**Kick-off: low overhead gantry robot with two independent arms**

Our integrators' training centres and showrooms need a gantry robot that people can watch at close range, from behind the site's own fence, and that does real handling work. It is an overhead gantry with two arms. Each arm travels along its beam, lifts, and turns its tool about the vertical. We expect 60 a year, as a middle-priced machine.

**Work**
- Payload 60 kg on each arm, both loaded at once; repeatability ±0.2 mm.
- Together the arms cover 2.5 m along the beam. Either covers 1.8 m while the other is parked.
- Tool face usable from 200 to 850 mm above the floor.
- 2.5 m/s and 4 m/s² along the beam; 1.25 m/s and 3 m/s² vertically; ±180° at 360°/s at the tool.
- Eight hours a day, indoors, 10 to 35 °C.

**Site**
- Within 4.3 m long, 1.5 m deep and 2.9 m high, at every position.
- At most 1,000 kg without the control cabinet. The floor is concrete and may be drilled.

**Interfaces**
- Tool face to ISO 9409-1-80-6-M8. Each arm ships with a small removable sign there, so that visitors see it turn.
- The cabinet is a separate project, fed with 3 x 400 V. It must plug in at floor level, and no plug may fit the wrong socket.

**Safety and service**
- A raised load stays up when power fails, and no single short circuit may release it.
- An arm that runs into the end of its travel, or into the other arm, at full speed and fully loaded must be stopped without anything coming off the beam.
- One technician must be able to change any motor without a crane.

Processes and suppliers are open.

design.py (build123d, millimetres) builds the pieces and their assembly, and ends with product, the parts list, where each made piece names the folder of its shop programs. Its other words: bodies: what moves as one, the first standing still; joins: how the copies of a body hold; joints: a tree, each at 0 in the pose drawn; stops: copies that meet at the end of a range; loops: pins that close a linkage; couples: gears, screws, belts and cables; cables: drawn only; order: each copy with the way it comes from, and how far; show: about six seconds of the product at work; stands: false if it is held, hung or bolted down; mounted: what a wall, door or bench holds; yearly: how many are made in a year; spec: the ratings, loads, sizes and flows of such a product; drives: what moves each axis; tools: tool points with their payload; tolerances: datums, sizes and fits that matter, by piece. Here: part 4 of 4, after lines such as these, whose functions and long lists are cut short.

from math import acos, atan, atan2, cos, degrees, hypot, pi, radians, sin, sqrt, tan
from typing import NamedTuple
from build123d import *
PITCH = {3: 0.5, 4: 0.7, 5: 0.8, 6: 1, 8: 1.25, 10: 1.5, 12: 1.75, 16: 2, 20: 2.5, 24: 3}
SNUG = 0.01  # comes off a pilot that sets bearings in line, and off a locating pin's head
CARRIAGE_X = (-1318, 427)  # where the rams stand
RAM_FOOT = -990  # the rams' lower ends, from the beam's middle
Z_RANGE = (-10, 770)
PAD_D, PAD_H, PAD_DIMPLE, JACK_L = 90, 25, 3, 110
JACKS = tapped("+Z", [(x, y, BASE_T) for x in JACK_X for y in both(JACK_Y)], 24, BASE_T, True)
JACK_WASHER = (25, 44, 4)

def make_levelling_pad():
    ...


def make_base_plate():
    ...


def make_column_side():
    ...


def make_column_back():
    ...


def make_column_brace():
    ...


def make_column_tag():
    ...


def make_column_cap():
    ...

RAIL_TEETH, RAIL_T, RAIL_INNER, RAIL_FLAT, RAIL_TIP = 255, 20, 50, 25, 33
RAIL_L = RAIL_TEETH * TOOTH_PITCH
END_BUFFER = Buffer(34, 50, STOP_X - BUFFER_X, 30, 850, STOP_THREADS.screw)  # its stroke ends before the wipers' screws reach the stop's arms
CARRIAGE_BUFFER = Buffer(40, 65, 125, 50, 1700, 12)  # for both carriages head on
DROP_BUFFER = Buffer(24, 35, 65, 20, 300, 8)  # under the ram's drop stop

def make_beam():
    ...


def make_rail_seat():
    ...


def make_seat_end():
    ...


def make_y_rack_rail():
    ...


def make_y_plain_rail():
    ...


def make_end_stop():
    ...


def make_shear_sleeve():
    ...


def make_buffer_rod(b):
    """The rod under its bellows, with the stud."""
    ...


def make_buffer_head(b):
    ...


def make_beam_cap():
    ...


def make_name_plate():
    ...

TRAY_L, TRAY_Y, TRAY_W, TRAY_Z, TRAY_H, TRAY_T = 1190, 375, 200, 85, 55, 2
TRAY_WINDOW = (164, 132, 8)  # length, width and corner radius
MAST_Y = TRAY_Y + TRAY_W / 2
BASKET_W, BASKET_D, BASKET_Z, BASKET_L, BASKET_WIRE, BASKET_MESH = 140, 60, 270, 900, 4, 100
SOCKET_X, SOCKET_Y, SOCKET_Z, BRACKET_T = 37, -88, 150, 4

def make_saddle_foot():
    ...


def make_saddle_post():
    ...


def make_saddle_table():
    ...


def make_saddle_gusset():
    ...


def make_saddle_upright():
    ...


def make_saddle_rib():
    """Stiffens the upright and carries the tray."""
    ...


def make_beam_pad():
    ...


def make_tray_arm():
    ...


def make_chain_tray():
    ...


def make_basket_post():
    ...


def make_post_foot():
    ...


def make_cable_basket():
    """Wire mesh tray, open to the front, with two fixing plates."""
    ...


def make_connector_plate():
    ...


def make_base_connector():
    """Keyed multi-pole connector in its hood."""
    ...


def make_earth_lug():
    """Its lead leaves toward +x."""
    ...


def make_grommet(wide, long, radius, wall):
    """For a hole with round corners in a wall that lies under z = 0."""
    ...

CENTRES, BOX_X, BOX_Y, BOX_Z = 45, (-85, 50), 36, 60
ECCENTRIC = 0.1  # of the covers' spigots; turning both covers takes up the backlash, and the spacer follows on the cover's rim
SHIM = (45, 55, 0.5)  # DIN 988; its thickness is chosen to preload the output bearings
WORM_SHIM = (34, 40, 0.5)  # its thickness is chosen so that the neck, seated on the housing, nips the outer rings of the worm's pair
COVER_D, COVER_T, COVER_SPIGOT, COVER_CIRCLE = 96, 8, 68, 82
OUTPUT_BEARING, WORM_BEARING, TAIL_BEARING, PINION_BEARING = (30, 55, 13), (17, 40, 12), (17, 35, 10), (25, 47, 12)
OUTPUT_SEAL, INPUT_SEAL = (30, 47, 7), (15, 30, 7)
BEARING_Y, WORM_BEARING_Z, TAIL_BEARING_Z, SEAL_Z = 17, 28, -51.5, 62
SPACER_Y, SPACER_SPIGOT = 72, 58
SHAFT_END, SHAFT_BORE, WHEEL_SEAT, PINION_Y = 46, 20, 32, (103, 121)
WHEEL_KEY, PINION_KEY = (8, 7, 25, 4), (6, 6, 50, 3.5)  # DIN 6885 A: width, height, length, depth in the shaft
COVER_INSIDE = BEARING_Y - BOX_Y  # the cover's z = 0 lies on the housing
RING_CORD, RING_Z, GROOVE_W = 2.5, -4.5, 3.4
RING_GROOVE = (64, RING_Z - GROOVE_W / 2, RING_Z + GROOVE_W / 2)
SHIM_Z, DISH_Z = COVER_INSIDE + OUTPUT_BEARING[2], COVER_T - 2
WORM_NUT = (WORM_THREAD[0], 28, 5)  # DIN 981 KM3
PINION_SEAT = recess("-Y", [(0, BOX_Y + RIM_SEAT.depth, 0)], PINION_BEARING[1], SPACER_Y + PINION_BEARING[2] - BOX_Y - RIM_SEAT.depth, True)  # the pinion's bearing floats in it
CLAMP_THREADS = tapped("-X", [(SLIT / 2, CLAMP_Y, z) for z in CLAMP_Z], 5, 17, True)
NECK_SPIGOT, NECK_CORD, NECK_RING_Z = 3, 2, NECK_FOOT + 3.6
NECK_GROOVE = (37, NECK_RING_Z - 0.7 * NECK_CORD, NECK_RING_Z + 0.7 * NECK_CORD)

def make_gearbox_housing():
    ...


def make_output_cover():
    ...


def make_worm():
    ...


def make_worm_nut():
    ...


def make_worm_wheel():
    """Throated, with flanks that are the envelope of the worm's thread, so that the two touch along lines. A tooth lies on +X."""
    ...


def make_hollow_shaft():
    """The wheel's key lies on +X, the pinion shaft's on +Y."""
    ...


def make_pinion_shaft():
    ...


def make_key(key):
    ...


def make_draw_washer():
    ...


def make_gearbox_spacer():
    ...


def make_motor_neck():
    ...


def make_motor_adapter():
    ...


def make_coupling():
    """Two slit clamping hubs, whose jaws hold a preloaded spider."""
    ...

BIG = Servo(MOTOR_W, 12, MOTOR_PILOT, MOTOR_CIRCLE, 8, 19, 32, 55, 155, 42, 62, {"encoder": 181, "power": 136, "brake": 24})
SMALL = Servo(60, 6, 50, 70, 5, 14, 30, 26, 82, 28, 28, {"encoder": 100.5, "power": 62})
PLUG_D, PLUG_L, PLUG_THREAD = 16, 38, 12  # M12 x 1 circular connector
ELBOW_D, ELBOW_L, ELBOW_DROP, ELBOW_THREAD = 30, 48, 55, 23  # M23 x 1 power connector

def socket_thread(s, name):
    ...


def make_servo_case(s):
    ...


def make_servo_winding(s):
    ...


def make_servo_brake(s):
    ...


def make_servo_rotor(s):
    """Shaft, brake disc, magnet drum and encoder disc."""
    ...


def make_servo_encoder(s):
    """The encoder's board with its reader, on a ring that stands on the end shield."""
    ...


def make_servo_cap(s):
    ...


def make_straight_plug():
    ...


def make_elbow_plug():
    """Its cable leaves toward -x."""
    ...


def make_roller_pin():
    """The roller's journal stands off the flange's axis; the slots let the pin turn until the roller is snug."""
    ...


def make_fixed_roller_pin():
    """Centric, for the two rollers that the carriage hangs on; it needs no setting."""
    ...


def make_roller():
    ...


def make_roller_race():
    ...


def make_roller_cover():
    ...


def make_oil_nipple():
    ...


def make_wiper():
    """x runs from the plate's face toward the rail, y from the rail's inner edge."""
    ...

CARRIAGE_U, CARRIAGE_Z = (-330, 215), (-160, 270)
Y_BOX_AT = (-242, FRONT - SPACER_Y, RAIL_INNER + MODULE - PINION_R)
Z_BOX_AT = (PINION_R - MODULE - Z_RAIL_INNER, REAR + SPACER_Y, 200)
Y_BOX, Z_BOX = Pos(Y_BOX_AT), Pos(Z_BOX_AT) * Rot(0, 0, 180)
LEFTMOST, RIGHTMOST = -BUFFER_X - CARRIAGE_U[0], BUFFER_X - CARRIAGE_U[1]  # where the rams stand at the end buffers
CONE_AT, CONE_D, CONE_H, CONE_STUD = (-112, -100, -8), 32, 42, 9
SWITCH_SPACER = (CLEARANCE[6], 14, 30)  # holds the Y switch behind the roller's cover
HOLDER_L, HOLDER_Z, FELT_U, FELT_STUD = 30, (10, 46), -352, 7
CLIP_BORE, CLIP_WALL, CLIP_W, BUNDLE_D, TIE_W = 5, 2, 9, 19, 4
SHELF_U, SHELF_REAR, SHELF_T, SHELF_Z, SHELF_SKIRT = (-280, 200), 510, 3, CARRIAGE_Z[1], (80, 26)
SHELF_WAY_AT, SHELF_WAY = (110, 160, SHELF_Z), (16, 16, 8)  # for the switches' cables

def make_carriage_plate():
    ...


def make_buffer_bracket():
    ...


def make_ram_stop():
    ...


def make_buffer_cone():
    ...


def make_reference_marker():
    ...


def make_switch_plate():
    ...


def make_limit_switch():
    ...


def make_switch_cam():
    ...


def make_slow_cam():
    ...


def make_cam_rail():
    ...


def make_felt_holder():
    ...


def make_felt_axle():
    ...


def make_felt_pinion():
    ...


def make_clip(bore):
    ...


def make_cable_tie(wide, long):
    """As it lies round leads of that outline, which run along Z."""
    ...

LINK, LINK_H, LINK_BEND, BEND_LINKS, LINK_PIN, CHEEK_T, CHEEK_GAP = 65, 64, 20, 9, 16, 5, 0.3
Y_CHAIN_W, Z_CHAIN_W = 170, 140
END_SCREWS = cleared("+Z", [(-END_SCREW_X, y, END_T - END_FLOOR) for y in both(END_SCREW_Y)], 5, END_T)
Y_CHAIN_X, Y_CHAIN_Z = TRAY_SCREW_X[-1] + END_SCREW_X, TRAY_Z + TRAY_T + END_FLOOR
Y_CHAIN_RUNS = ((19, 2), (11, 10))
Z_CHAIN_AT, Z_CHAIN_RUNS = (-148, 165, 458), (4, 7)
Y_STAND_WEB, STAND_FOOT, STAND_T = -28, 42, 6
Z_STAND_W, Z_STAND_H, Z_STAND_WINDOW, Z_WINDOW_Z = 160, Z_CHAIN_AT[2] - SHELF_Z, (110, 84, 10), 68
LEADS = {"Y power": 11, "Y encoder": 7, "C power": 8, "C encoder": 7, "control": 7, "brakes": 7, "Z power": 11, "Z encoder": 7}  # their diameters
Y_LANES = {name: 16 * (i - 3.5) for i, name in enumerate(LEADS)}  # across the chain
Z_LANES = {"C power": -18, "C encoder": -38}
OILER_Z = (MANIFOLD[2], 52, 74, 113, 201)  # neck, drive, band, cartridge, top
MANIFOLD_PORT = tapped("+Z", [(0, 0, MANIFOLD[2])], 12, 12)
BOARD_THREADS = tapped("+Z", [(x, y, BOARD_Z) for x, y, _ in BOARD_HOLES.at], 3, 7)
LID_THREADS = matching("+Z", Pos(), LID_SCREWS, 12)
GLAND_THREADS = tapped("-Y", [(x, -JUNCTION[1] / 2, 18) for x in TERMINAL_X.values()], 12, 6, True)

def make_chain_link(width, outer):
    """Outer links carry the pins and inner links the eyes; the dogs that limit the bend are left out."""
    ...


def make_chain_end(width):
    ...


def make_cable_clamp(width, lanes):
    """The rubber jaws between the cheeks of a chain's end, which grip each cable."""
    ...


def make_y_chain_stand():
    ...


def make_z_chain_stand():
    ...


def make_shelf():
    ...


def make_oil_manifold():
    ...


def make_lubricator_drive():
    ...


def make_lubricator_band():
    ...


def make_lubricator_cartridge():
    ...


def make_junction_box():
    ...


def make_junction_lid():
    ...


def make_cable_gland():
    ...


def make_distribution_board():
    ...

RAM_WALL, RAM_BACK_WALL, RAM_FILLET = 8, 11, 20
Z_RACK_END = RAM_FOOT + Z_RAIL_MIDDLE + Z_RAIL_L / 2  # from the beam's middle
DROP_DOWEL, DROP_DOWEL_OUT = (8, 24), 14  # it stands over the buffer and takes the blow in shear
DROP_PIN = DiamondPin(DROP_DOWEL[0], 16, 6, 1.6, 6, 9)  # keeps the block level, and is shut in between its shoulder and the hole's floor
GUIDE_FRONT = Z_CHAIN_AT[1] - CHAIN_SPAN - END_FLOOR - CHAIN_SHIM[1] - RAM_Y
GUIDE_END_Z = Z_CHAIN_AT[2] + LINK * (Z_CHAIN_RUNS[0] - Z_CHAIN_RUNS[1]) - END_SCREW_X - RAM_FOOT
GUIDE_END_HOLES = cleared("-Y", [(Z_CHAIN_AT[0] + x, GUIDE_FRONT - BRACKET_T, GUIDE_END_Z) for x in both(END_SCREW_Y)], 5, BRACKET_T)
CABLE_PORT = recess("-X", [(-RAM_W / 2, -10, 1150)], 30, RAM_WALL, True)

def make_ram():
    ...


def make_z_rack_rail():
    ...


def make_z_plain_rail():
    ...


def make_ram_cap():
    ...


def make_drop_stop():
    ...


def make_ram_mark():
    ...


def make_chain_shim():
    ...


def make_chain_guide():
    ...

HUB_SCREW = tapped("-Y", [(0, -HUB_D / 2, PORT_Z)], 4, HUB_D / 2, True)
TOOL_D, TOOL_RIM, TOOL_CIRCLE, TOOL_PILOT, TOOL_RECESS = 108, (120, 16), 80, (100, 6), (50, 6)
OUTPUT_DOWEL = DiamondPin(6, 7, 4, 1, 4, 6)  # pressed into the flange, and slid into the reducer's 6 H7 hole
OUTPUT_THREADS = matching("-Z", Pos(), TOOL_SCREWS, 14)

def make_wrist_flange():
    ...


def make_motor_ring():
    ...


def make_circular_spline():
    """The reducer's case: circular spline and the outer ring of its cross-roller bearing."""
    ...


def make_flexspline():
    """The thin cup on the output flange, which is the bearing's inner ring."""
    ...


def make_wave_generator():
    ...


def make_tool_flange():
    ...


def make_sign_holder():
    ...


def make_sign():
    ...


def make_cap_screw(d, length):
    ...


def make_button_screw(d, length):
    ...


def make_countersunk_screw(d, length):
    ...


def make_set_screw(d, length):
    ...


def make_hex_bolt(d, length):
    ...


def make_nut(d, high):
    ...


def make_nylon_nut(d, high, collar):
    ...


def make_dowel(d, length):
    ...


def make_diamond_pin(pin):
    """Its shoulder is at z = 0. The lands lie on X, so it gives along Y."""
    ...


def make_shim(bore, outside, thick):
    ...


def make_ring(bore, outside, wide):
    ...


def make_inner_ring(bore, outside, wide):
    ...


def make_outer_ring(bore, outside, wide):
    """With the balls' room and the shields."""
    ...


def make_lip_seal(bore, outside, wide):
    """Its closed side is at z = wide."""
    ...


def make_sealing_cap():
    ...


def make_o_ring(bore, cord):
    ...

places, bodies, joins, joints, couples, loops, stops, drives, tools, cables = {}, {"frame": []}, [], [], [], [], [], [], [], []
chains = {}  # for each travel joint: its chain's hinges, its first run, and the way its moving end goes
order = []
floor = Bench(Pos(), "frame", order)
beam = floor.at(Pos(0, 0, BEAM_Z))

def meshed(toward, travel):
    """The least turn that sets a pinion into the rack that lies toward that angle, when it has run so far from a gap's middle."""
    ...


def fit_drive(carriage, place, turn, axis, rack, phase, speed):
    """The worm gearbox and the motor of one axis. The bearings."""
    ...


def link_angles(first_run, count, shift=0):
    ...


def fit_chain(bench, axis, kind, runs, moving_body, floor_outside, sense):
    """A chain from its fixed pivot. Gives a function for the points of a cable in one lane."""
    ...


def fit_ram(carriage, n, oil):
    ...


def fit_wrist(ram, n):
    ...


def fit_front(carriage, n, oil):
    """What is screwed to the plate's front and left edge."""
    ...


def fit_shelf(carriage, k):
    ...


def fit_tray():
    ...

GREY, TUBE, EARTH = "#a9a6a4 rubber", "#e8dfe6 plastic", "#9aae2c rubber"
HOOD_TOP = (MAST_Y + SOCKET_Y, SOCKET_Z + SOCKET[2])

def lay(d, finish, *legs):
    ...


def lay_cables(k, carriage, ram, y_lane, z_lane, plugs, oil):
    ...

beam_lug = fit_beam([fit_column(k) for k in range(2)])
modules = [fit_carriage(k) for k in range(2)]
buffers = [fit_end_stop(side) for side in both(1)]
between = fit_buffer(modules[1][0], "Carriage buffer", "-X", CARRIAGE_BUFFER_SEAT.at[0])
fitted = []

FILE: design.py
for k, (carriage, plate, oil) in enumerate(modules):
    n = k + 1
    ram, ram_stop, lower_stop = fit_ram(carriage, n, oil)
    plugs = {"C": fit_wrist(ram, n)}
    cone = fit_front(carriage, n, oil)
    plugs["Y"] = fit_drive(carriage, Y_BOX, 0, f"Y{n}", f"Y rack rail-{n}", meshed(-90, CARRIAGE_X[k] + Y_BOX_AT[0] - RAIL_L / 2), 2500)
    plugs["Z"] = fit_drive(carriage, Z_BOX, 90, f"Z{n}", f"Z rack rail-{n}", meshed(0, Z_RACK_END - Z_BOX_AT[2]), 1250)
    fitted.append((carriage, ram, plugs, oil))
    ram.joint(f"Z{n}", "slide", carriage.body, (0, 0, -RAM_FOOT), "+Z", moves=ram.body, range=list(Z_RANGE))
    stops += [{"joint": f"Z{n}", "at": Z_RANGE[0], "between": lower_stop}, {"joint": f"Z{n}", "at": Z_RANGE[1], "between": [ram_stop, cone]}]
post_lug, earth_y = fit_tray(), HOOD_TOP[0] + 54
lay(6, EARTH, floor.way((SOCKET_X, earth_y, HOOD_TOP[1], "+Z"), (SOCKET_X - 3, MAST_Y - 4, HOOD_TOP[1] + 24, "+Y")), post_lug)
lay(6, EARTH, floor.way((-SOCKET_X, earth_y, HOOD_TOP[1], "+Z"), (0, MAST_Y - 14, BASKET_Z + 90, "+Z"), (0, MAST_Y - 14, BASKET_Z + BASKET_L - 20, "+Z")), beam.way((0, 300, -55, "-Y")), beam_lug)
for k, (carriage, ram, plugs, oil) in enumerate(fitted):
    side, n = 2 * k - 1, k + 1
    fit_shelf(carriage, k)
    end, y_lane = fit_chain(beam.at(Pos(side * Y_CHAIN_X, TRAY_Y, Y_CHAIN_Z) * Rot(0, 0, 90 - 90 * side)), f"Y{n}", "Y", Y_CHAIN_RUNS[k], carriage.body, False, side)
    end.screws(END_SCREWS, 12, way_in=90)
    end, z_lane = fit_chain(carriage.at(Plane(Z_CHAIN_AT, (0, 0, 1), (0, -1, 0)).location), f"Z{n}", "Z", Z_CHAIN_RUNS, ram.body, True, 1)
    ram.put("Chain shim", Pos(Z_CHAIN_AT[0], GUIDE_FRONT, GUIDE_END_Z), "-X", 150)
    ram.screws(GUIDE_END_HOLES, 25, "Button screw")
    end.step([end.copy("Nylon nut M5", Pos(p)) for p in END_SCREWS.at], "+Z", 90)
    lay_cables(k, carriage, ram, y_lane, z_lane, plugs, oil)

# Each carriage runs from its own end buffer to the other carriage, when that one stands at the far buffer.
NEAREST = CARRIAGE_U[1] - CARRIAGE_U[0] + CARRIAGE_BUFFER.length
Y_RANGES = [[LEFTMOST - CARRIAGE_X[0], RIGHTMOST - NEAREST - CARRIAGE_X[0]], [LEFTMOST + NEAREST - CARRIAGE_X[1], RIGHTMOST - CARRIAGE_X[1]]]
for k, (carriage, plate, _) in enumerate(modules):
    carriage.joint(f"Y{k + 1}", "slide", "frame", (0, RAIL_T / 2, 0), "+X", moves=carriage.body, range=Y_RANGES[k], after={f"Y{2 - k}": Y_RANGES[1 - k][1 - k]})
    stops += [{"joint": f"Y{k + 1}", "at": Y_RANGES[k][k], "between": [plate, buffers[k]]}, {"joint": f"Y{k + 1}", "at": Y_RANGES[k][1 - k], "between": [modules[0][1], between]}]


def from_the_base(joints):
    done, ordered = {"frame"}, []
    while len(ordered) < len(joints):
        ordered += [j for j in joints if j["on"] in done and j["moves"] not in done]
        done |= {j["moves"] for j in ordered}
    return ordered


def show():
    moves = [(5, {"Z1": 1, "Z2": 1, "C1": 18, "C2": -18}), (7, {"Y1": 1, "Y2": 1}), (3, {"Y1": 1, "Z2": -1, "C2": 30}), (2, {"Z1": -1, "Z2": -1, "C1": 45}),
             (3, {"Y1": -1, "Z2": 1, "C1": -60}), (4, {"Y1": -1, "Y2": -1}), (3, {"Y1": -1, "Y2": -1, "Z1": -1, "Z2": -1})]
    pose, beats = {d["joint"]: 0 for d in drives}, []
    for count, move in moves:
        for _ in range(count):
            beat = {}
            for axis, by in move.items():
                pose[axis] += by
                beat[axis] = pose[axis] * (2 * LINK if axis in chains else 1)
            for axis, (links, first, sense) in chains.items():
                shift = sense * pose[axis]
                turned = [0] + [a - b for a, b in zip(link_angles(first, links, shift), link_angles(first, links))]
                free = (first + shift + 2, first + shift + 5)
                beat |= {f"{axis} link {i + 1}": turned[i + 1] - turned[i] for i in range(links) if i not in free}
            beats.append({"move": beat, "seconds": 0.25, "steady": True})
    return beats


def copies(piece, shape):
    return [place * shape for place in places[piece]]


# ---------------------------------------------------------------- the parts list
STEEL, SHEET, RAIL_STEEL, GEAR_STEEL, BEARING_STEEL = "mild steel S235", "steel DC01", "alloy steel 42CrMo4", "case-hardening steel 16MnCr5", "bearing steel 100Cr6"
ALUMINIUM = "aluminium 6061-T6"
IVORY, BLACK, BLACKENED, ANODISED, BRIGHT = "#e4ddd0 paint", "black paint", "blackened steel", "#1c1c1e anodised aluminium", "aluminium"
ZINC, PLASTIC, RUBBER = "zinc steel", "black plastic", "black rubber"
SERVO = "AC servo motor, 130 frame, 400 V, 8 Nm, 6000 rpm, with 24 V 12 Nm brake and absolute encoder"
WRIST_SERVO = "AC servo motor, 60 frame, 400 V, 1.2 Nm, 6000 rpm, with 24 V brake and absolute encoder"
REDUCER = "strain wave reducer unit, size 32, 50:1, with cross-roller bearing"
ROLLER, FELT = "vee guide roller 62 x 22 on a sealed double-row bearing", "felt lubricating pinion on its axle, module 1.5, 22 teeth"
OILER, ENCLOSURE = "cartridge lubricator 240 ml, 24 V 0.2 A", "die-cast enclosure 160 x 80 x 45"
Y_CHAIN, Z_CHAIN = (f"cable chain, pitch {LINK}, {w} x {LINK_H}, with end brackets and strain relief" for w in (Y_CHAIN_W, Z_CHAIN_W))
SCREWS = {"Cap screw": ("ISO4762", BLACKENED), "Bright screw": ("ISO4762", ZINC), "Button screw": ("ISO7380", BLACKENED),
          "Countersunk screw": ("ISO10642", ZINC), "Set screw": ("ISO4026", BLACKENED), "Hexagon bolt": ("ISO4017", BLACKENED)}


def made(folder, material, finish, **more):
    return {"folder": folder, "material": material, "finish": finish, **more}


def bought(name, finish, grams=None, **more):
    return {"bought": name, "finish": finish, **({"grams": grams} if grams else {}), **more}


def stud(d, length, z=0):
    return {"male": True, "d": d, "pitch": PITCH[d], "from": (0, 0, z), "to": (0, 0, z - length)}


def fine_nut(d, high):
    return {"male": False, "d": d, "pitch": 1, "from": (0, 0, 0), "to": (0, 0, high)}


def threads(*tables):
    return [{"male": False, "d": h.d, "pitch": PITCH[h.d], "from": p, "to": tuple(Vector(p) - h.out * h.depth)} for h in tables for p in h.at]


pieces = {
    "Base plate": made("base_plate", STEEL, IVORY, threads=threads(JACKS)),
    "Column back": made("column_back", STEEL, IVORY),
    "Column side": made("column_side", STEEL, IVORY),
    "Column brace": made("column_brace", STEEL, IVORY),
    "Column tag": made("column_tag", STEEL, IVORY),
    "Column cap": made("column_cap", STEEL, IVORY),
    "Levelling pad": made("levelling_pad", "free-cutting steel 11SMnPb30", BLACKENED),
    "Saddle foot": made("saddle_foot", STEEL, IVORY),
    "Saddle post": made("saddle_post", STEEL, IVORY),
    "Saddle table": made("saddle_table", STEEL, IVORY),
    "Saddle gusset": made("saddle_gusset", STEEL, IVORY),
    "Saddle upright": made("saddle_upright", STEEL, IVORY),
    "Saddle rib": made("saddle_rib", STEEL, IVORY),
    "Beam": made("beam", STEEL, IVORY),
    "Rail seat": made("rail_seat", STEEL, "steel"),
    "Seat end": made("seat_end", STEEL, "steel"),
    "Beam pad": made("beam_pad", STEEL, IVORY),
    "Tray arm": made("tray_arm", STEEL, IVORY),
    "Name plate": made("name_plate", "aluminium 5052-H32", BRIGHT),
    "Y rack rail": made("y_rack_rail", RAIL_STEEL, "steel"),
    "Y plain rail": made("y_plain_rail", RAIL_STEEL, "steel"),
    "Carriage plate": made("carriage_plate", ALUMINIUM, BRIGHT),
    "Roller pin": made("roller_pin", RAIL_STEEL, BLACKENED),
    "Fixed roller pin": made("fixed_roller_pin", RAIL_STEEL, BLACKENED),
    "Roller cover": made("roller_cover", ALUMINIUM, ANODISED),
    "Wiper": made("wiper", "brass C260", "brass"),
    "End stop": made("end_stop", STEEL, BLACKENED),
    "Shear sleeve": made("shear_sleeve", RAIL_STEEL, BLACKENED),
    "Ram": made("ram", "aluminium 6063-T6", BRIGHT),
    "Z rack rail": made("z_rack_rail", RAIL_STEEL, "steel"),
    "Z plain rail": made("z_plain_rail", RAIL_STEEL, "steel"),
    "Ram cap": made("ram_cap", ALUMINIUM, BRIGHT),
    "Felt holder": made("felt_holder", ALUMINIUM, ANODISED),
    "Drop stop": made("drop_stop", ALUMINIUM, ANODISED),
    "Ram stop": made("ram_stop", ALUMINIUM, ANODISED),
    "Ram mark": made("ram_mark", SHEET, BLACK),
    "Switch cam": made("switch_cam", STEEL, BLACKENED),
    "Slow cam": made("slow_cam", STEEL, BLACKENED),
    "Chain guide": made("chain_guide", STEEL, BLACK),
    "Wrist flange": made("wrist_flange", ALUMINIUM, BRIGHT),
    "Motor ring": made("motor_ring", ALUMINIUM, BRIGHT),
    "Tool flange": made("tool_flange", ALUMINIUM, ANODISED),
    "Sign holder": made("sign_holder", "aluminium 5052-H32", BLACK),
    "Sign": made("sign", "aluminium 5052-H32", "white paint"),
    "Buffer bracket": made("buffer_bracket", ALUMINIUM, ANODISED),
    "Reference marker": made("reference_marker", SHEET, BLACK),
    "Switch plate": made("switch_plate", ALUMINIUM, ANODISED),
    "Gearbox housing": made("gearbox_housing", ALUMINIUM, BRIGHT),
    "Output cover": made("output_cover", ALUMINIUM, "#b8301c anodised aluminium"),
    "Hollow shaft": made("hollow_shaft", "steel C45", "steel"),
    "Worm wheel": made("worm_wheel", "phosphor bronze", "bronze"),
    "Worm": made("worm", GEAR_STEEL, "steel"),
    "Motor neck": made("motor_neck", ALUMINIUM, BRIGHT),
    "Motor adapter": made("motor_adapter", ALUMINIUM, BRIGHT),
    "Gearbox spacer": made("gearbox_spacer", ALUMINIUM, BRIGHT),
    "Pinion shaft": made("pinion_shaft", GEAR_STEEL, "steel"),
    "Draw washer": made("draw_washer", "steel C45", ZINC),
    "Chain tray": made("chain_tray", SHEET, BLACK),
    "Post foot": made("post_foot", STEEL, BLACK),
    "Basket post": made("basket_post", STEEL, BLACK),
    "Connector plate": made("connector_plate", STEEL, BLACK),
    "Shelf": made("shelf", SHEET, BLACK),
    "Y chain stand": made("y_chain_stand", STEEL, BLACK),
    "Z chain stand": made("z_chain_stand", STEEL, BLACK),
    "Distribution board": made("distribution_board", "FR4", "green plastic"),
    "Chain shim": made("chain_shim", STEEL, BLACK),
    "Levelling screw": bought(f"ISO4017 M24x{JACK_L}", ZINC),
    "Lock nut M24": bought("ISO4032 M24", ZINC),
    "Washer M24": bought("ISO7089 M24", ZINC),
    "Washer M20": bought("ISO7089 M20", ZINC),
    "Beam cap": bought("tube end plug 160 x 160", PLASTIC, 130, material="HDPE"),
    "Earth lug": bought("ring terminal M6 for 10 mm2 earth lead", "tin", 4, material="copper"),
    "Roller race": bought(ROLLER, "steel", 35, material=BEARING_STEEL),
    "Roller": bought(ROLLER, "steel", 290, material=BEARING_STEEL),
    "Roller nut": bought("ISO4035 M12x1", ZINC),
    "Oil nipple": bought("push-in fitting M5 for 4 mm tube", "brass", 4, material="brass C360", threads=[stud(5, 4)]),
    "Buffer rod": bought(END_BUFFER.name, "#e9dfc6 plastic", 90, material="steel", threads=[stud(END_BUFFER.screw, END_BUFFER.stud)]),
    "Buffer head": bought(END_BUFFER.name, "chrome", 290, material="steel"),
    "Carriage buffer rod": bought(CARRIAGE_BUFFER.name, RUBBER, 150, material="steel", threads=[stud(CARRIAGE_BUFFER.screw, CARRIAGE_BUFFER.stud)]),
    "Carriage buffer head": bought(CARRIAGE_BUFFER.name, BLACKENED, 520, material="steel"),
    "Drop buffer rod": bought(DROP_BUFFER.name, RUBBER, 30, material="steel", threads=[stud(DROP_BUFFER.screw, DROP_BUFFER.stud)]),
    "Drop buffer head": bought(DROP_BUFFER.name, BLACKENED, 100, material="steel"),
    "Drop stop dowel": bought("ISO2338 {}x{}".format(*DROP_DOWEL), "steel"),
    "Drop stop pin": bought(DROP_PIN.name, "steel", 6, material="tool steel O1"),
    "Flange dowel": bought(OUTPUT_DOWEL.name, "steel", 1.4, material="tool steel O1"),
    "Cam rail": bought("cam rail profile 30 x 12 with T slot, cut and drilled", BRIGHT, 1120, material="aluminium 6063-T6"),
    "Switch spacer": bought("spacer sleeve 14 x 30 for M6", ANODISED, 10, material=ALUMINIUM),
    "Port grommet": bought("grommet for a 30 mm hole in an 8 mm wall", RUBBER, 3, material="rubber EPDM"),
    "Felt axle": bought(FELT, "steel", 20, material="steel", threads=[stud(6, FELT_STUD)]),
    "Felt pinion": bought(FELT, "#d8cfb8 felt", 5, material="felt"),
    "Wrist servo case": bought(WRIST_SERVO, "#151515 paint", 300, material="aluminium A380", threads=[socket_thread(SMALL, name) for name in SMALL.plugs if name != "encoder"]),
    "Wrist servo winding": bought(WRIST_SERVO, "copper", 480, material="copper"),
    "Wrist servo brake": bought(WRIST_SERVO, "steel", 130, material="steel"),
    "Wrist servo encoder": bought(WRIST_SERVO, "green plastic", 5, material="FR4"),
    "Wrist servo cap": bought(WRIST_SERVO, "#d8321e plastic", 30, material="PBT-GF30", threads=[socket_thread(SMALL, "encoder")]),
    "Wrist servo rotor": bought(WRIST_SERVO, "steel", 250, material="steel"),
    "Circular spline": bought(REDUCER, "#6f6a66 steel", 2000, material="steel"),
    "Flexspline": bought(REDUCER, "steel", 850, material="steel", threads=threads(OUTPUT_THREADS)),
    "Wave generator": bought(REDUCER, "steel", 450, material="steel", threads=threads(HUB_SCREW._replace(depth=8))),
    "Signal plug": bought("keyed circular plug M12, 12 poles 1.5 A", "#55524f paint", 25, material="zinc", threads=[fine_nut(PLUG_THREAD, 9)]),
    "Wrist power plug": bought("keyed circular plug M12, 6 poles 8 A 630 V", "#55524f paint", 25, material="zinc", threads=[fine_nut(PLUG_THREAD, 9)]),
    "Buffer cone": bought("parabolic buffer 32 x 42, M8 stud", RUBBER, 35, material="rubber NR", threads=[stud(8, CONE_STUD)]),
    "Limit switch": bought("multiple position switch, inductive, 24 V 50 mA", "#3a3a3e paint", 700, material="aluminium A380"),
    "Tube clip": bought("clip for a tube or lead of 4 to 5 mm", ZINC, 3, material="steel"),
    "Lead clip": bought("cushioned clip for a bundle of 19 mm", RUBBER, 8, material="steel"),
    "Motor lead tie": bought("cable tie 4 x 100", "white plastic", 1, material="PA6"),
    "Wrist lead tie": bought("cable tie 4 x 80", "white plastic", 1, material="PA6"),
    "Output seal": bought("shaft seal 30 x 47 x 7", RUBBER, 12, material="rubber NBR"),
    "Bearing shim": bought("shim ring DIN 988 45 x 55 x 0.5", "steel", 3, material="spring steel"),
    "Cover O-ring": bought("ORING 64x2.5", RUBBER, material="rubber NBR"),
    "Wheel key": bought("parallel key DIN 6885 A 8 x 7 x 25", "steel", 10, material="steel C45"),
    "Output bearing inner ring": bought("angular contact ball bearing 7006, 30 x 55 x 13", "steel", 40, material=BEARING_STEEL),
    "Output bearing outer ring": bought("angular contact ball bearing 7006, 30 x 55 x 13", "steel", 75, material=BEARING_STEEL),
    "Worm bearing inner ring": bought("angular contact ball bearing 7203, 17 x 40 x 12", "steel", 20, material=BEARING_STEEL),
    "Worm bearing outer ring": bought("angular contact ball bearing 7203, 17 x 40 x 12", "steel", 45, material=BEARING_STEEL),
    "Worm nut": bought("slotted lock nut DIN 981 KM3, M17 x 1", BLACKENED, 13, material="steel", threads=[fine_nut(WORM_NUT[0], WORM_NUT[2])]),
    "Tail bearing inner ring": bought("BEARING 6003", "steel", material=BEARING_STEEL),
    "Tail bearing outer ring": bought("BEARING 6003", "steel", material=BEARING_STEEL),
    "Sealing cap": bought("sealing cap 35 x 7", RUBBER, 8, material="rubber NBR"),
    "Worm shim": bought("precision shim ring 34 x 40 x 0.5, from a set in steps of 0.02", "steel", 1.4, material="spring steel"),
    "Input seal": bought("shaft seal 15 x 30 x 7", RUBBER, 6, material="rubber FKM"),
    "Neck O-ring": bought("ORING 37x2", RUBBER, material="rubber NBR"),
    "Coupling": bought("backlash-free jaw coupling 40 x 50 with clamping hubs, 15 and 19 mm, 21 Nm, 42 Nm peak", BRIGHT, 130, material=ALUMINIUM, threads=threads(CLAMP_THREADS._replace(depth=10))),
    "Servo case": bought(SERVO, "#151515 paint", 2900, material="aluminium A380", threads=[socket_thread(BIG, name) for name in BIG.plugs if name != "encoder"]),
    "Servo winding": bought(SERVO, "copper", 3800, material="copper"),
    "Servo brake": bought(SERVO, "steel", 1500, material="steel"),
    "Servo encoder": bought(SERVO, "green plastic", 100, material="FR4"),
    "Servo cap": bought(SERVO, "#d8321e plastic", 150, material="PBT-GF30", threads=[socket_thread(BIG, "encoder")]),
    "Servo rotor": bought(SERVO, "steel", 1750, material="steel"),
    "Pinion bearing inner ring": bought("BEARING 6005", "steel", material=BEARING_STEEL),
    "Pinion bearing outer ring": bought("BEARING 6005", "steel", material=BEARING_STEEL),
    "Pinion key": bought("parallel key DIN 6885 A 6 x 6 x 50", "steel", 14, material="steel C45"),
    "Power plug": bought("keyed power plug M23, angled, 4 poles 30 A 630 V", "#2a2a2c paint", 120, material="zinc", threads=[fine_nut(ELBOW_THREAD, 9)]),
    "Brake plug": bought("keyed circular plug M12, T-coded, 4 poles 12 A 63 V", "#55524f paint", 25, material="zinc", threads=[fine_nut(PLUG_THREAD, 9)]),
    "Tray grommet": bought("grommet strip for 2 mm sheet, 580 long", RUBBER, 10, material="rubber EPDM"),
    "Cable basket": bought("wire mesh cable tray 140 x 60", ZINC, 1100, material="steel"),
    "Base connector": bought("heavy-duty modular connector 24B, keyed, 8 x 40 A and 6 x 16 A at 690 V, 42 signal poles and earth", "#3c3c3e paint", 600, material="aluminium A380"),
    "Shelf grommet": bought("grommet for a 16 mm hole in 3 mm sheet", RUBBER, 1, material="rubber EPDM"),
    "Nylon nut M6": bought("ISO7040 M6", ZINC),
    "Stand grommet": bought("grommet strip for 6 mm plate, 370 long", RUBBER, 10, material="rubber EPDM"),
    "Oil manifold": bought("progressive oil distributor, 6 outlets", "brass", 400, material="brass C360", threads=threads(MANIFOLD_PORT)),
    "Nylon nut M5": bought("ISO7040 M5", ZINC),
    "Lubricator drive": bought(OILER, PLASTIC, 200, material="PA6", threads=[stud(12, 10, OILER_Z[0])]),
    "Lubricator band": bought(OILER, "#e0a01e plastic", 200, material="PA6"),
    "Lubricator cartridge": bought(OILER, "clear", 280, material="PC"),
    "Junction box": bought(ENCLOSURE, BLACK, 280, material="aluminium A380", threads=threads(LID_THREADS, BOARD_THREADS, GLAND_THREADS)),
    "Nylon nut M4": bought("ISO10511 M4", ZINC),
    "Cable gland": bought("cable gland M12, 4 to 7 mm", PLASTIC, 5, material="PA6", threads=[stud(12, 6)]),
    "Junction lid": bought("clear lid for " + ENCLOSURE, "clear", 45, material="PC"),
    "Y chain end": bought(Y_CHAIN, "#1d1c1c plastic", 130, material="PA6-GF30"),
    "Y chain outer link": bought(Y_CHAIN, "#1d1c1c plastic", 170, material="PA6-GF30"),
    "Y chain inner link": bought(Y_CHAIN, "#1d1c1c plastic", 150, material="PA6-GF30"),
    "Y cable clamp": bought(Y_CHAIN, RUBBER, 90, material="rubber EPDM"),
    "Z chain end": bought(Z_CHAIN, "#1d1c1c plastic", 115, material="PA6-GF30"),
    "Z chain outer link": bought(Z_CHAIN, "#1d1c1c plastic", 160, material="PA6-GF30"),
    "Z chain inner link": bought(Z_CHAIN, "#1d1c1c plastic", 140, material="PA6-GF30"),
    "Z cable clamp": bought(Z_CHAIN, RUBBER, 75, material="rubber EPDM"),
}
for name in places:
    kind, _, size = name.rpartition(" ")
    if kind in SCREWS:
        pieces[name] = bought(f"{SCREWS[kind][0]} {size}", SCREWS[kind][1])

# The pinion's bearing in the spacer stands in line with the two in the covers, so the pilots between the three are held closely
IN_LINE = 0.025  # the zone that each seat's and pilot's axis lies in
COVER_SEAT_AT, RIM_SEAT_AT = (OUTPUT_BEARING[1] / 2, 0, (COVER_INSIDE + SHIM_Z) / 2), (COVER_D / 2, BOX_Y + COVER_T / 2, 0)
tolerances = {
    "Output cover": {"datums": [(0, COVER_SPIGOT / 2 + 2, 0), COVER_SEAT_AT],
                     "features": [{"at": COVER_SEAT_AT, "size": "H7", "position": IN_LINE},
                                  {"at": (ECCENTRIC + (COVER_SPIGOT - SNUG) / 2, 0, COVER_SEAT_AT[2]), "size": "js6", "position": IN_LINE},
                                  {"at": ((COVER_D - SNUG) / 2, 0, COVER_T / 2), "size": "js6", "position": IN_LINE}]},
    "Gearbox spacer": {"datums": [(BOX_X[0] + 10, BOX_Y, 0), RIM_SEAT_AT],
                       "features": [{"at": RIM_SEAT_AT, "size": "H6"}, {"at": (PINION_SEAT.d / 2, SPACER_Y, 0), "size": "H7", "position": IN_LINE}]},
    "Gearbox housing": {"features": [{"at": (0, BEARING_Y, COVER_SPIGOT / 2 - ECCENTRIC), "size": "H6"}]},
    "Worm wheel": {"features": [{"at": (-WHEEL_SEAT / 2, 0, 0), "size": "H6"}]},  # for its shrink fit
}

if __name__ == "__main__":
    assembly = Compound(children=[
        *copies("Base plate", make_base_plate()),  # Base plate
        *copies("Column back", make_column_back()),  # Column back
        *copies("Column side", make_column_side()),  # Column side
        *copies("Column brace", make_column_brace()),  # Column brace
        *copies("Column tag", make_column_tag()),  # Column tag
        *copies("Column cap", make_column_cap()),  # Column cap
        *copies("Levelling pad", make_levelling_pad()),  # Levelling pad
        *copies("Saddle foot", make_saddle_foot()),  # Saddle foot
        *copies("Saddle post", make_saddle_post()),  # Saddle post
        *copies("Saddle table", make_saddle_table()),  # Saddle table
        *copies("Saddle gusset", make_saddle_gusset()),  # Saddle gusset
        *copies("Saddle upright", make_saddle_upright()),  # Saddle upright
        *copies("Saddle rib", make_saddle_rib()),  # Saddle rib
        *copies("Beam", make_beam()),  # Beam
        *copies("Rail seat", make_rail_seat()),  # Rail seat
        *copies("Seat end", make_seat_end()),  # Seat end
        *copies("Beam pad", make_beam_pad()),  # Beam pad
        *copies("Tray arm", make_tray_arm()),  # Tray arm
        *copies("Name plate", make_name_plate()),  # Name plate
        *copies("Y rack rail", make_y_rack_rail()),  # Y rack rail
        *copies("Y plain rail", make_y_plain_rail()),  # Y plain rail
        *copies("Carriage plate", make_carriage_plate()),  # Carriage plate
        *copies("Roller pin", make_roller_pin()),  # Roller pin
        *copies("Fixed roller pin", make_fixed_roller_pin()),  # Fixed roller pin
        *copies("Roller cover", make_roller_cover()),  # Roller cover
        *copies("Wiper", make_wiper()),  # Wiper
        *copies("End stop", make_end_stop()),  # End stop
        *copies("Shear sleeve", make_shear_sleeve()),  # Shear sleeve
        *copies("Ram", make_ram()),  # Ram
        *copies("Z rack rail", make_z_rack_rail()),  # Z rack rail
        *copies("Z plain rail", make_z_plain_rail()),  # Z plain rail
        *copies("Ram cap", make_ram_cap()),  # Ram cap
        *copies("Felt holder", make_felt_holder()),  # Felt holder
        *copies("Drop stop", make_drop_stop()),  # Drop stop
        *copies("Ram stop", make_ram_stop()),  # Ram stop
        *copies("Ram mark", make_ram_mark()),  # Ram mark
        *copies("Switch cam", make_switch_cam()),  # Switch cam
        *copies("Slow cam", make_slow_cam()),  # Slow cam
        *copies("Chain guide", make_chain_guide()),  # Chain guide
        *copies("Wrist flange", make_wrist_flange()),  # Wrist flange
        *copies("Motor ring", make_motor_ring()),  # Motor ring
        *copies("Tool flange", make_tool_flange()),  # Tool flange
        *copies("Sign holder", make_sign_holder()),  # Sign holder
        *copies("Sign", make_sign()),  # Sign
        *copies("Buffer bracket", make_buffer_bracket()),  # Buffer bracket
        *copies("Reference marker", make_reference_marker()),  # Reference marker
        *copies("Switch plate", make_switch_plate()),  # Switch plate
        *copies("Gearbox housing", make_gearbox_housing()),  # Gearbox housing
        *copies("Output cover", make_output_cover()),  # Output cover
        *copies("Hollow shaft", make_hollow_shaft()),  # Hollow shaft
        *copies("Worm wheel", make_worm_wheel()),  # Worm wheel
        *copies("Worm", make_worm()),  # Worm
        *copies("Motor neck", make_motor_neck()),  # Motor neck
        *copies("Motor adapter", make_motor_adapter()),  # Motor adapter
        *copies("Gearbox spacer", make_gearbox_spacer()),  # Gearbox spacer
        *copies("Pinion shaft", make_pinion_shaft()),  # Pinion shaft
        *copies("Draw washer", make_draw_washer()),  # Draw washer
        *copies("Chain tray", make_chain_tray()),  # Chain tray
        *copies("Post foot", make_post_foot()),  # Post foot
        *copies("Basket post", make_basket_post()),  # Basket post
        *copies("Connector plate", make_connector_plate()),  # Connector plate
        *copies("Shelf", make_shelf()),  # Shelf
        *copies("Y chain stand", make_y_chain_stand()),  # Y chain stand
        *copies("Z chain stand", make_z_chain_stand()),  # Z chain stand

        *copies("Distribution board", make_distribution_board()),  # Distribution board
        *copies("Chain shim", make_chain_shim()),  # Chain shim
        *copies("Levelling screw", make_hex_bolt(24, JACK_L)),  # Levelling screw
        *copies("Lock nut M24", make_nut(24, 21.5)),  # Lock nut M24
        *copies("Washer M24", make_ring(*JACK_WASHER)),  # Washer M24
        *copies("Washer M20", make_ring(21, 37, 3)),  # Washer M20
        *copies("Beam cap", make_beam_cap()),  # Beam cap
        *copies("Earth lug", make_earth_lug()),  # Earth lug
        *copies("Roller race", make_roller_race()),  # Roller race
        *copies("Roller", make_roller()),  # Roller
        *copies("Roller nut", make_nut(12, 6)),  # Roller nut
        *copies("Oil nipple", make_oil_nipple()),  # Oil nipple
        *copies("Buffer rod", make_buffer_rod(END_BUFFER)),  # Buffer rod
        *copies("Buffer head", make_buffer_head(END_BUFFER)),  # Buffer head
        *copies("Carriage buffer rod", make_buffer_rod(CARRIAGE_BUFFER)),  # Carriage buffer rod
        *copies("Carriage buffer head", make_buffer_head(CARRIAGE_BUFFER)),  # Carriage buffer head
        *copies("Drop buffer rod", make_buffer_rod(DROP_BUFFER)),  # Drop buffer rod
        *copies("Drop buffer head", make_buffer_head(DROP_BUFFER)),  # Drop buffer head
        *copies("Drop stop dowel", make_dowel(*DROP_DOWEL)),  # Drop stop dowel
        *copies("Drop stop pin", make_diamond_pin(DROP_PIN)),  # Drop stop pin
        *copies("Flange dowel", make_diamond_pin(OUTPUT_DOWEL)),  # Flange dowel
        *copies("Cam rail", make_cam_rail()),  # Cam rail
        *copies("Switch spacer", make_ring(*SWITCH_SPACER)),  # Switch spacer
        *copies("Port grommet", make_grommet(CABLE_PORT.d, CABLE_PORT.d, CABLE_PORT.d / 2, RAM_WALL)),  # Port grommet
        *copies("Felt axle", make_felt_axle()),  # Felt axle
        *copies("Felt pinion", make_felt_pinion()),  # Felt pinion
        *copies("Wrist servo case", make_servo_case(SMALL)),  # Wrist servo case
        *copies("Wrist servo winding", make_servo_winding(SMALL)),  # Wrist servo winding
        *copies("Wrist servo brake", make_servo_brake(SMALL)),  # Wrist servo brake
        *copies("Wrist servo encoder", make_servo_encoder(SMALL)),  # Wrist servo encoder
        *copies("Wrist servo cap", make_servo_cap(SMALL)),  # Wrist servo cap
        *copies("Wrist servo rotor", make_servo_rotor(SMALL)),  # Wrist servo rotor
        *copies("Circular spline", make_circular_spline()),  # Circular spline
        *copies("Flexspline", make_flexspline()),  # Flexspline
        *copies("Wave generator", make_wave_generator()),  # Wave generator
        *copies("Signal plug", make_straight_plug()),  # Signal plug
        *copies("Wrist power plug", make_straight_plug()),  # Wrist power plug
        *copies("Buffer cone", make_buffer_cone()),  # Buffer cone
        *copies("Limit switch", make_limit_switch()),  # Limit switch
        *copies("Tube clip", make_clip(CLIP_BORE)),  # Tube clip
        *copies("Lead clip", make_clip(BUNDLE_D)),  # Lead clip
        *copies("Motor lead tie", make_cable_tie(BUNDLE_D, BUNDLE_D)),  # Motor lead tie
        *copies("Wrist lead tie", make_cable_tie(LEADS["C power"], LEADS["C power"] + LEADS["C encoder"])),  # Wrist lead tie
        *copies("Output seal", make_lip_seal(*OUTPUT_SEAL)),  # Output seal
        *copies("Bearing shim", make_shim(*SHIM)),  # Bearing shim
        *copies("Cover O-ring", make_o_ring(RING_GROOVE[0], RING_CORD)),  # Cover O-ring
        *copies("Wheel key", make_key(WHEEL_KEY)),  # Wheel key
        *copies("Output bearing inner ring", make_inner_ring(*OUTPUT_BEARING)),  # Output bearing inner ring
        *copies("Output bearing outer ring", make_outer_ring(*OUTPUT_BEARING)),  # Output bearing outer ring
        *copies("Worm bearing inner ring", make_inner_ring(*WORM_BEARING)),  # Worm bearing inner ring
        *copies("Worm bearing outer ring", make_outer_ring(*WORM_BEARING)),  # Worm bearing outer ring
        *copies("Worm nut", make_worm_nut()),  # Worm nut
        *copies("Tail bearing inner ring", make_inner_ring(*TAIL_BEARING)),  # Tail bearing inner ring
        *copies("Tail bearing outer ring", make_outer_ring(*TAIL_BEARING)),  # Tail bearing outer ring
        *copies("Sealing cap", make_sealing_cap()),  # Sealing cap
        *copies("Worm shim", make_shim(*WORM_SHIM)),  # Worm shim
        *copies("Input seal", make_lip_seal(*INPUT_SEAL)),  # Input seal
        *copies("Neck O-ring", make_o_ring(NECK_GROOVE[0], NECK_CORD)),  # Neck O-ring
        *copies("Coupling", make_coupling()),  # Coupling
        *copies("Servo case", make_servo_case(BIG)),  # Servo case
        *copies("Servo winding", make_servo_winding(BIG)),  # Servo winding
        *copies("Servo brake", make_servo_brake(BIG)),  # Servo brake
        *copies("Servo encoder", make_servo_encoder(BIG)),  # Servo encoder
        *copies("Servo cap", make_servo_cap(BIG)),  # Servo cap
        *copies("Servo rotor", make_servo_rotor(BIG)),  # Servo rotor
        *copies("Pinion bearing inner ring", make_inner_ring(*PINION_BEARING)),  # Pinion bearing inner ring
        *copies("Pinion bearing outer ring", make_outer_ring(*PINION_BEARING)),  # Pinion bearing outer ring
        *copies("Pinion key", make_key(PINION_KEY)),  # Pinion key
        *copies("Power plug", make_elbow_plug()),  # Power plug
        *copies("Brake plug", make_straight_plug()),  # Brake plug
        *copies("Tray grommet", make_grommet(*TRAY_WINDOW, TRAY_T)),  # Tray grommet
        *copies("Cable basket", make_cable_basket()),  # Cable basket
        *copies("Base connector", make_base_connector()),  # Base connector
        *copies("Shelf grommet", make_grommet(*SHELF_WAY, SHELF_T)),  # Shelf grommet
        *copies("Nylon nut M6", make_nylon_nut(6, 5.2, 7)),  # Nylon nut M6
        *copies("Stand grommet", make_grommet(*Z_STAND_WINDOW, STAND_T)),  # Stand grommet
        *copies("Oil manifold", make_oil_manifold()),  # Oil manifold
        *copies("Nylon nut M5", make_nylon_nut(5, 4.7, 6.2)),  # Nylon nut M5
        *copies("Lubricator drive", make_lubricator_drive()),  # Lubricator drive
        *copies("Lubricator band", make_lubricator_band()),  # Lubricator band
        *copies("Lubricator cartridge", make_lubricator_cartridge()),  # Lubricator cartridge
        *copies("Junction box", make_junction_box()),  # Junction box
        *copies("Nylon nut M4", make_nylon_nut(4, 3.2, 5)),  # Nylon nut M4
        *copies("Cable gland", make_cable_gland()),  # Cable gland
        *copies("Junction lid", make_junction_lid()),  # Junction lid
        *copies("Y chain end", make_chain_end(Y_CHAIN_W)),  # Y chain end
        *copies("Y chain outer link", make_chain_link(Y_CHAIN_W, True)),  # Y chain outer link
        *copies("Y chain inner link", make_chain_link(Y_CHAIN_W, False)),  # Y chain inner link
        *copies("Y cable clamp", make_cable_clamp(Y_CHAIN_W, Y_LANES)),  # Y cable clamp
        *copies("Z chain end", make_chain_end(Z_CHAIN_W)),  # Z chain end
        *copies("Z chain outer link", make_chain_link(Z_CHAIN_W, True)),  # Z chain outer link
        *copies("Z chain inner link", make_chain_link(Z_CHAIN_W, False)),  # Z chain inner link
        *copies("Z cable clamp", make_cable_clamp(Z_CHAIN_W, Z_LANES)),  # Z cable clamp
        *copies("Bright screw M5x12", make_cap_screw(5, 12)),  # Bright screw M5x12
        *copies("Bright screw M6x8", make_cap_screw(6, 8)),  # Bright screw M6x8
        *copies("Bright screw M6x30", make_cap_screw(6, 30)),  # Bright screw M6x30
        *copies("Button screw M3x6", make_button_screw(3, 6)),  # Button screw M3x6
        *copies("Button screw M4x6", make_button_screw(4, 6)),  # Button screw M4x6
        *copies("Button screw M4x8", make_button_screw(4, 8)),  # Button screw M4x8
        *copies("Button screw M4x10", make_button_screw(4, 10)),  # Button screw M4x10
        *copies("Button screw M4x12", make_button_screw(4, 12)),  # Button screw M4x12
        *copies("Button screw M5x10", make_button_screw(5, 10)),  # Button screw M5x10
        *copies("Button screw M5x12", make_button_screw(5, 12)),  # Button screw M5x12
        *copies("Button screw M5x25", make_button_screw(5, 25)),  # Button screw M5x25
        *copies("Button screw M6x12", make_button_screw(6, 12)),  # Button screw M6x12
        *copies("Button screw M6x20", make_button_screw(6, 20)),  # Button screw M6x20
        *copies("Cap screw M3x6", make_cap_screw(3, 6)),  # Cap screw M3x6
        *copies("Cap screw M4x10", make_cap_screw(4, 10)),  # Cap screw M4x10
        *copies("Cap screw M4x12", make_cap_screw(4, 12)),  # Cap screw M4x12
        *copies("Cap screw M4x16", make_cap_screw(4, 16)),  # Cap screw M4x16
        *copies("Cap screw M5x12", make_cap_screw(5, 12)),  # Cap screw M5x12
        *copies("Cap screw M5x16", make_cap_screw(5, 16)),  # Cap screw M5x16
        *copies("Cap screw M5x20", make_cap_screw(5, 20)),  # Cap screw M5x20
        *copies("Cap screw M5x30", make_cap_screw(5, 30)),  # Cap screw M5x30
        *copies("Cap screw M5x35", make_cap_screw(5, 35)),  # Cap screw M5x35
        *copies("Cap screw M5x60", make_cap_screw(5, 60)),  # Cap screw M5x60
        *copies("Cap screw M6x16", make_cap_screw(6, 16)),  # Cap screw M6x16
        *copies("Cap screw M6x20", make_cap_screw(6, 20)),  # Cap screw M6x20
        *copies("Cap screw M6x25", make_cap_screw(6, 25)),  # Cap screw M6x25
        *copies("Cap screw M6x55", make_cap_screw(6, 55)),  # Cap screw M6x55
        *copies("Cap screw M8x16", make_cap_screw(8, 16)),  # Cap screw M8x16
        *copies("Cap screw M8x20", make_cap_screw(8, 20)),  # Cap screw M8x20
        *copies("Cap screw M8x25", make_cap_screw(8, 25)),  # Cap screw M8x25
        *copies("Cap screw M8x30", make_cap_screw(8, 30)),  # Cap screw M8x30
        *copies("Cap screw M8x50", make_cap_screw(8, 50)),  # Cap screw M8x50
        *copies("Cap screw M8x65", make_cap_screw(8, 65)),  # Cap screw M8x65
        *copies("Cap screw M8x120", make_cap_screw(8, 120)),  # Cap screw M8x120
        *copies("Cap screw M12x35", make_cap_screw(12, 35)),  # Cap screw M12x35
        *copies("Countersunk screw M8x25", make_countersunk_screw(8, 25)),  # Countersunk screw M8x25
        *copies("Hexagon bolt M20x50", make_hex_bolt(20, 50)),  # Hexagon bolt M20x50
        *copies("Set screw M4x8", make_set_screw(4, 8)),  # Set screw M4x8
        *copies("Set screw M5x5", make_set_screw(5, 5)),  # Set screw M5x5
        *copies("Set screw M8x8", make_set_screw(8, 8)),  # Set screw M8x8
        *copies("Set screw M10x10", make_set_screw(10, 10)),  # Set screw M10x10
    ])

product = {
    "name": "Linear gantry with two carriages, rams and wrists",
    "yearly": 60,
    "pieces": pieces,
    "bodies": bodies,
    "joins": joins,
    "joints": from_the_base(joints),
    "stops": stops,
    "loops": loops,
    "couples": couples,
    "drives": drives,
    "tools": tools,
    "cables": cables,
    "order": order,
    "tolerances": tolerances,
    "show": show(),
    # At work it is anchored through the four M20 holes of each base plate, as it would tip at 5 to 7 degrees on its pads alone; the floor's anchors are left out
    "stands": False,
    "mounted": [f"{piece}-{k + 1}" for piece in ("Base plate", "Levelling pad") for k in range(len(places[piece]))],
    "spec": {"grams": 800000,
             "loads": [{"on": t["on"], "newtons": 10 * t["payload_kg"], "way": [0, 0, -1], "at": t["at"]} for t in tools],
             "mates": [[t["on"], f"PCD {TOOL_CIRCLE}"] for t in tools]},
}
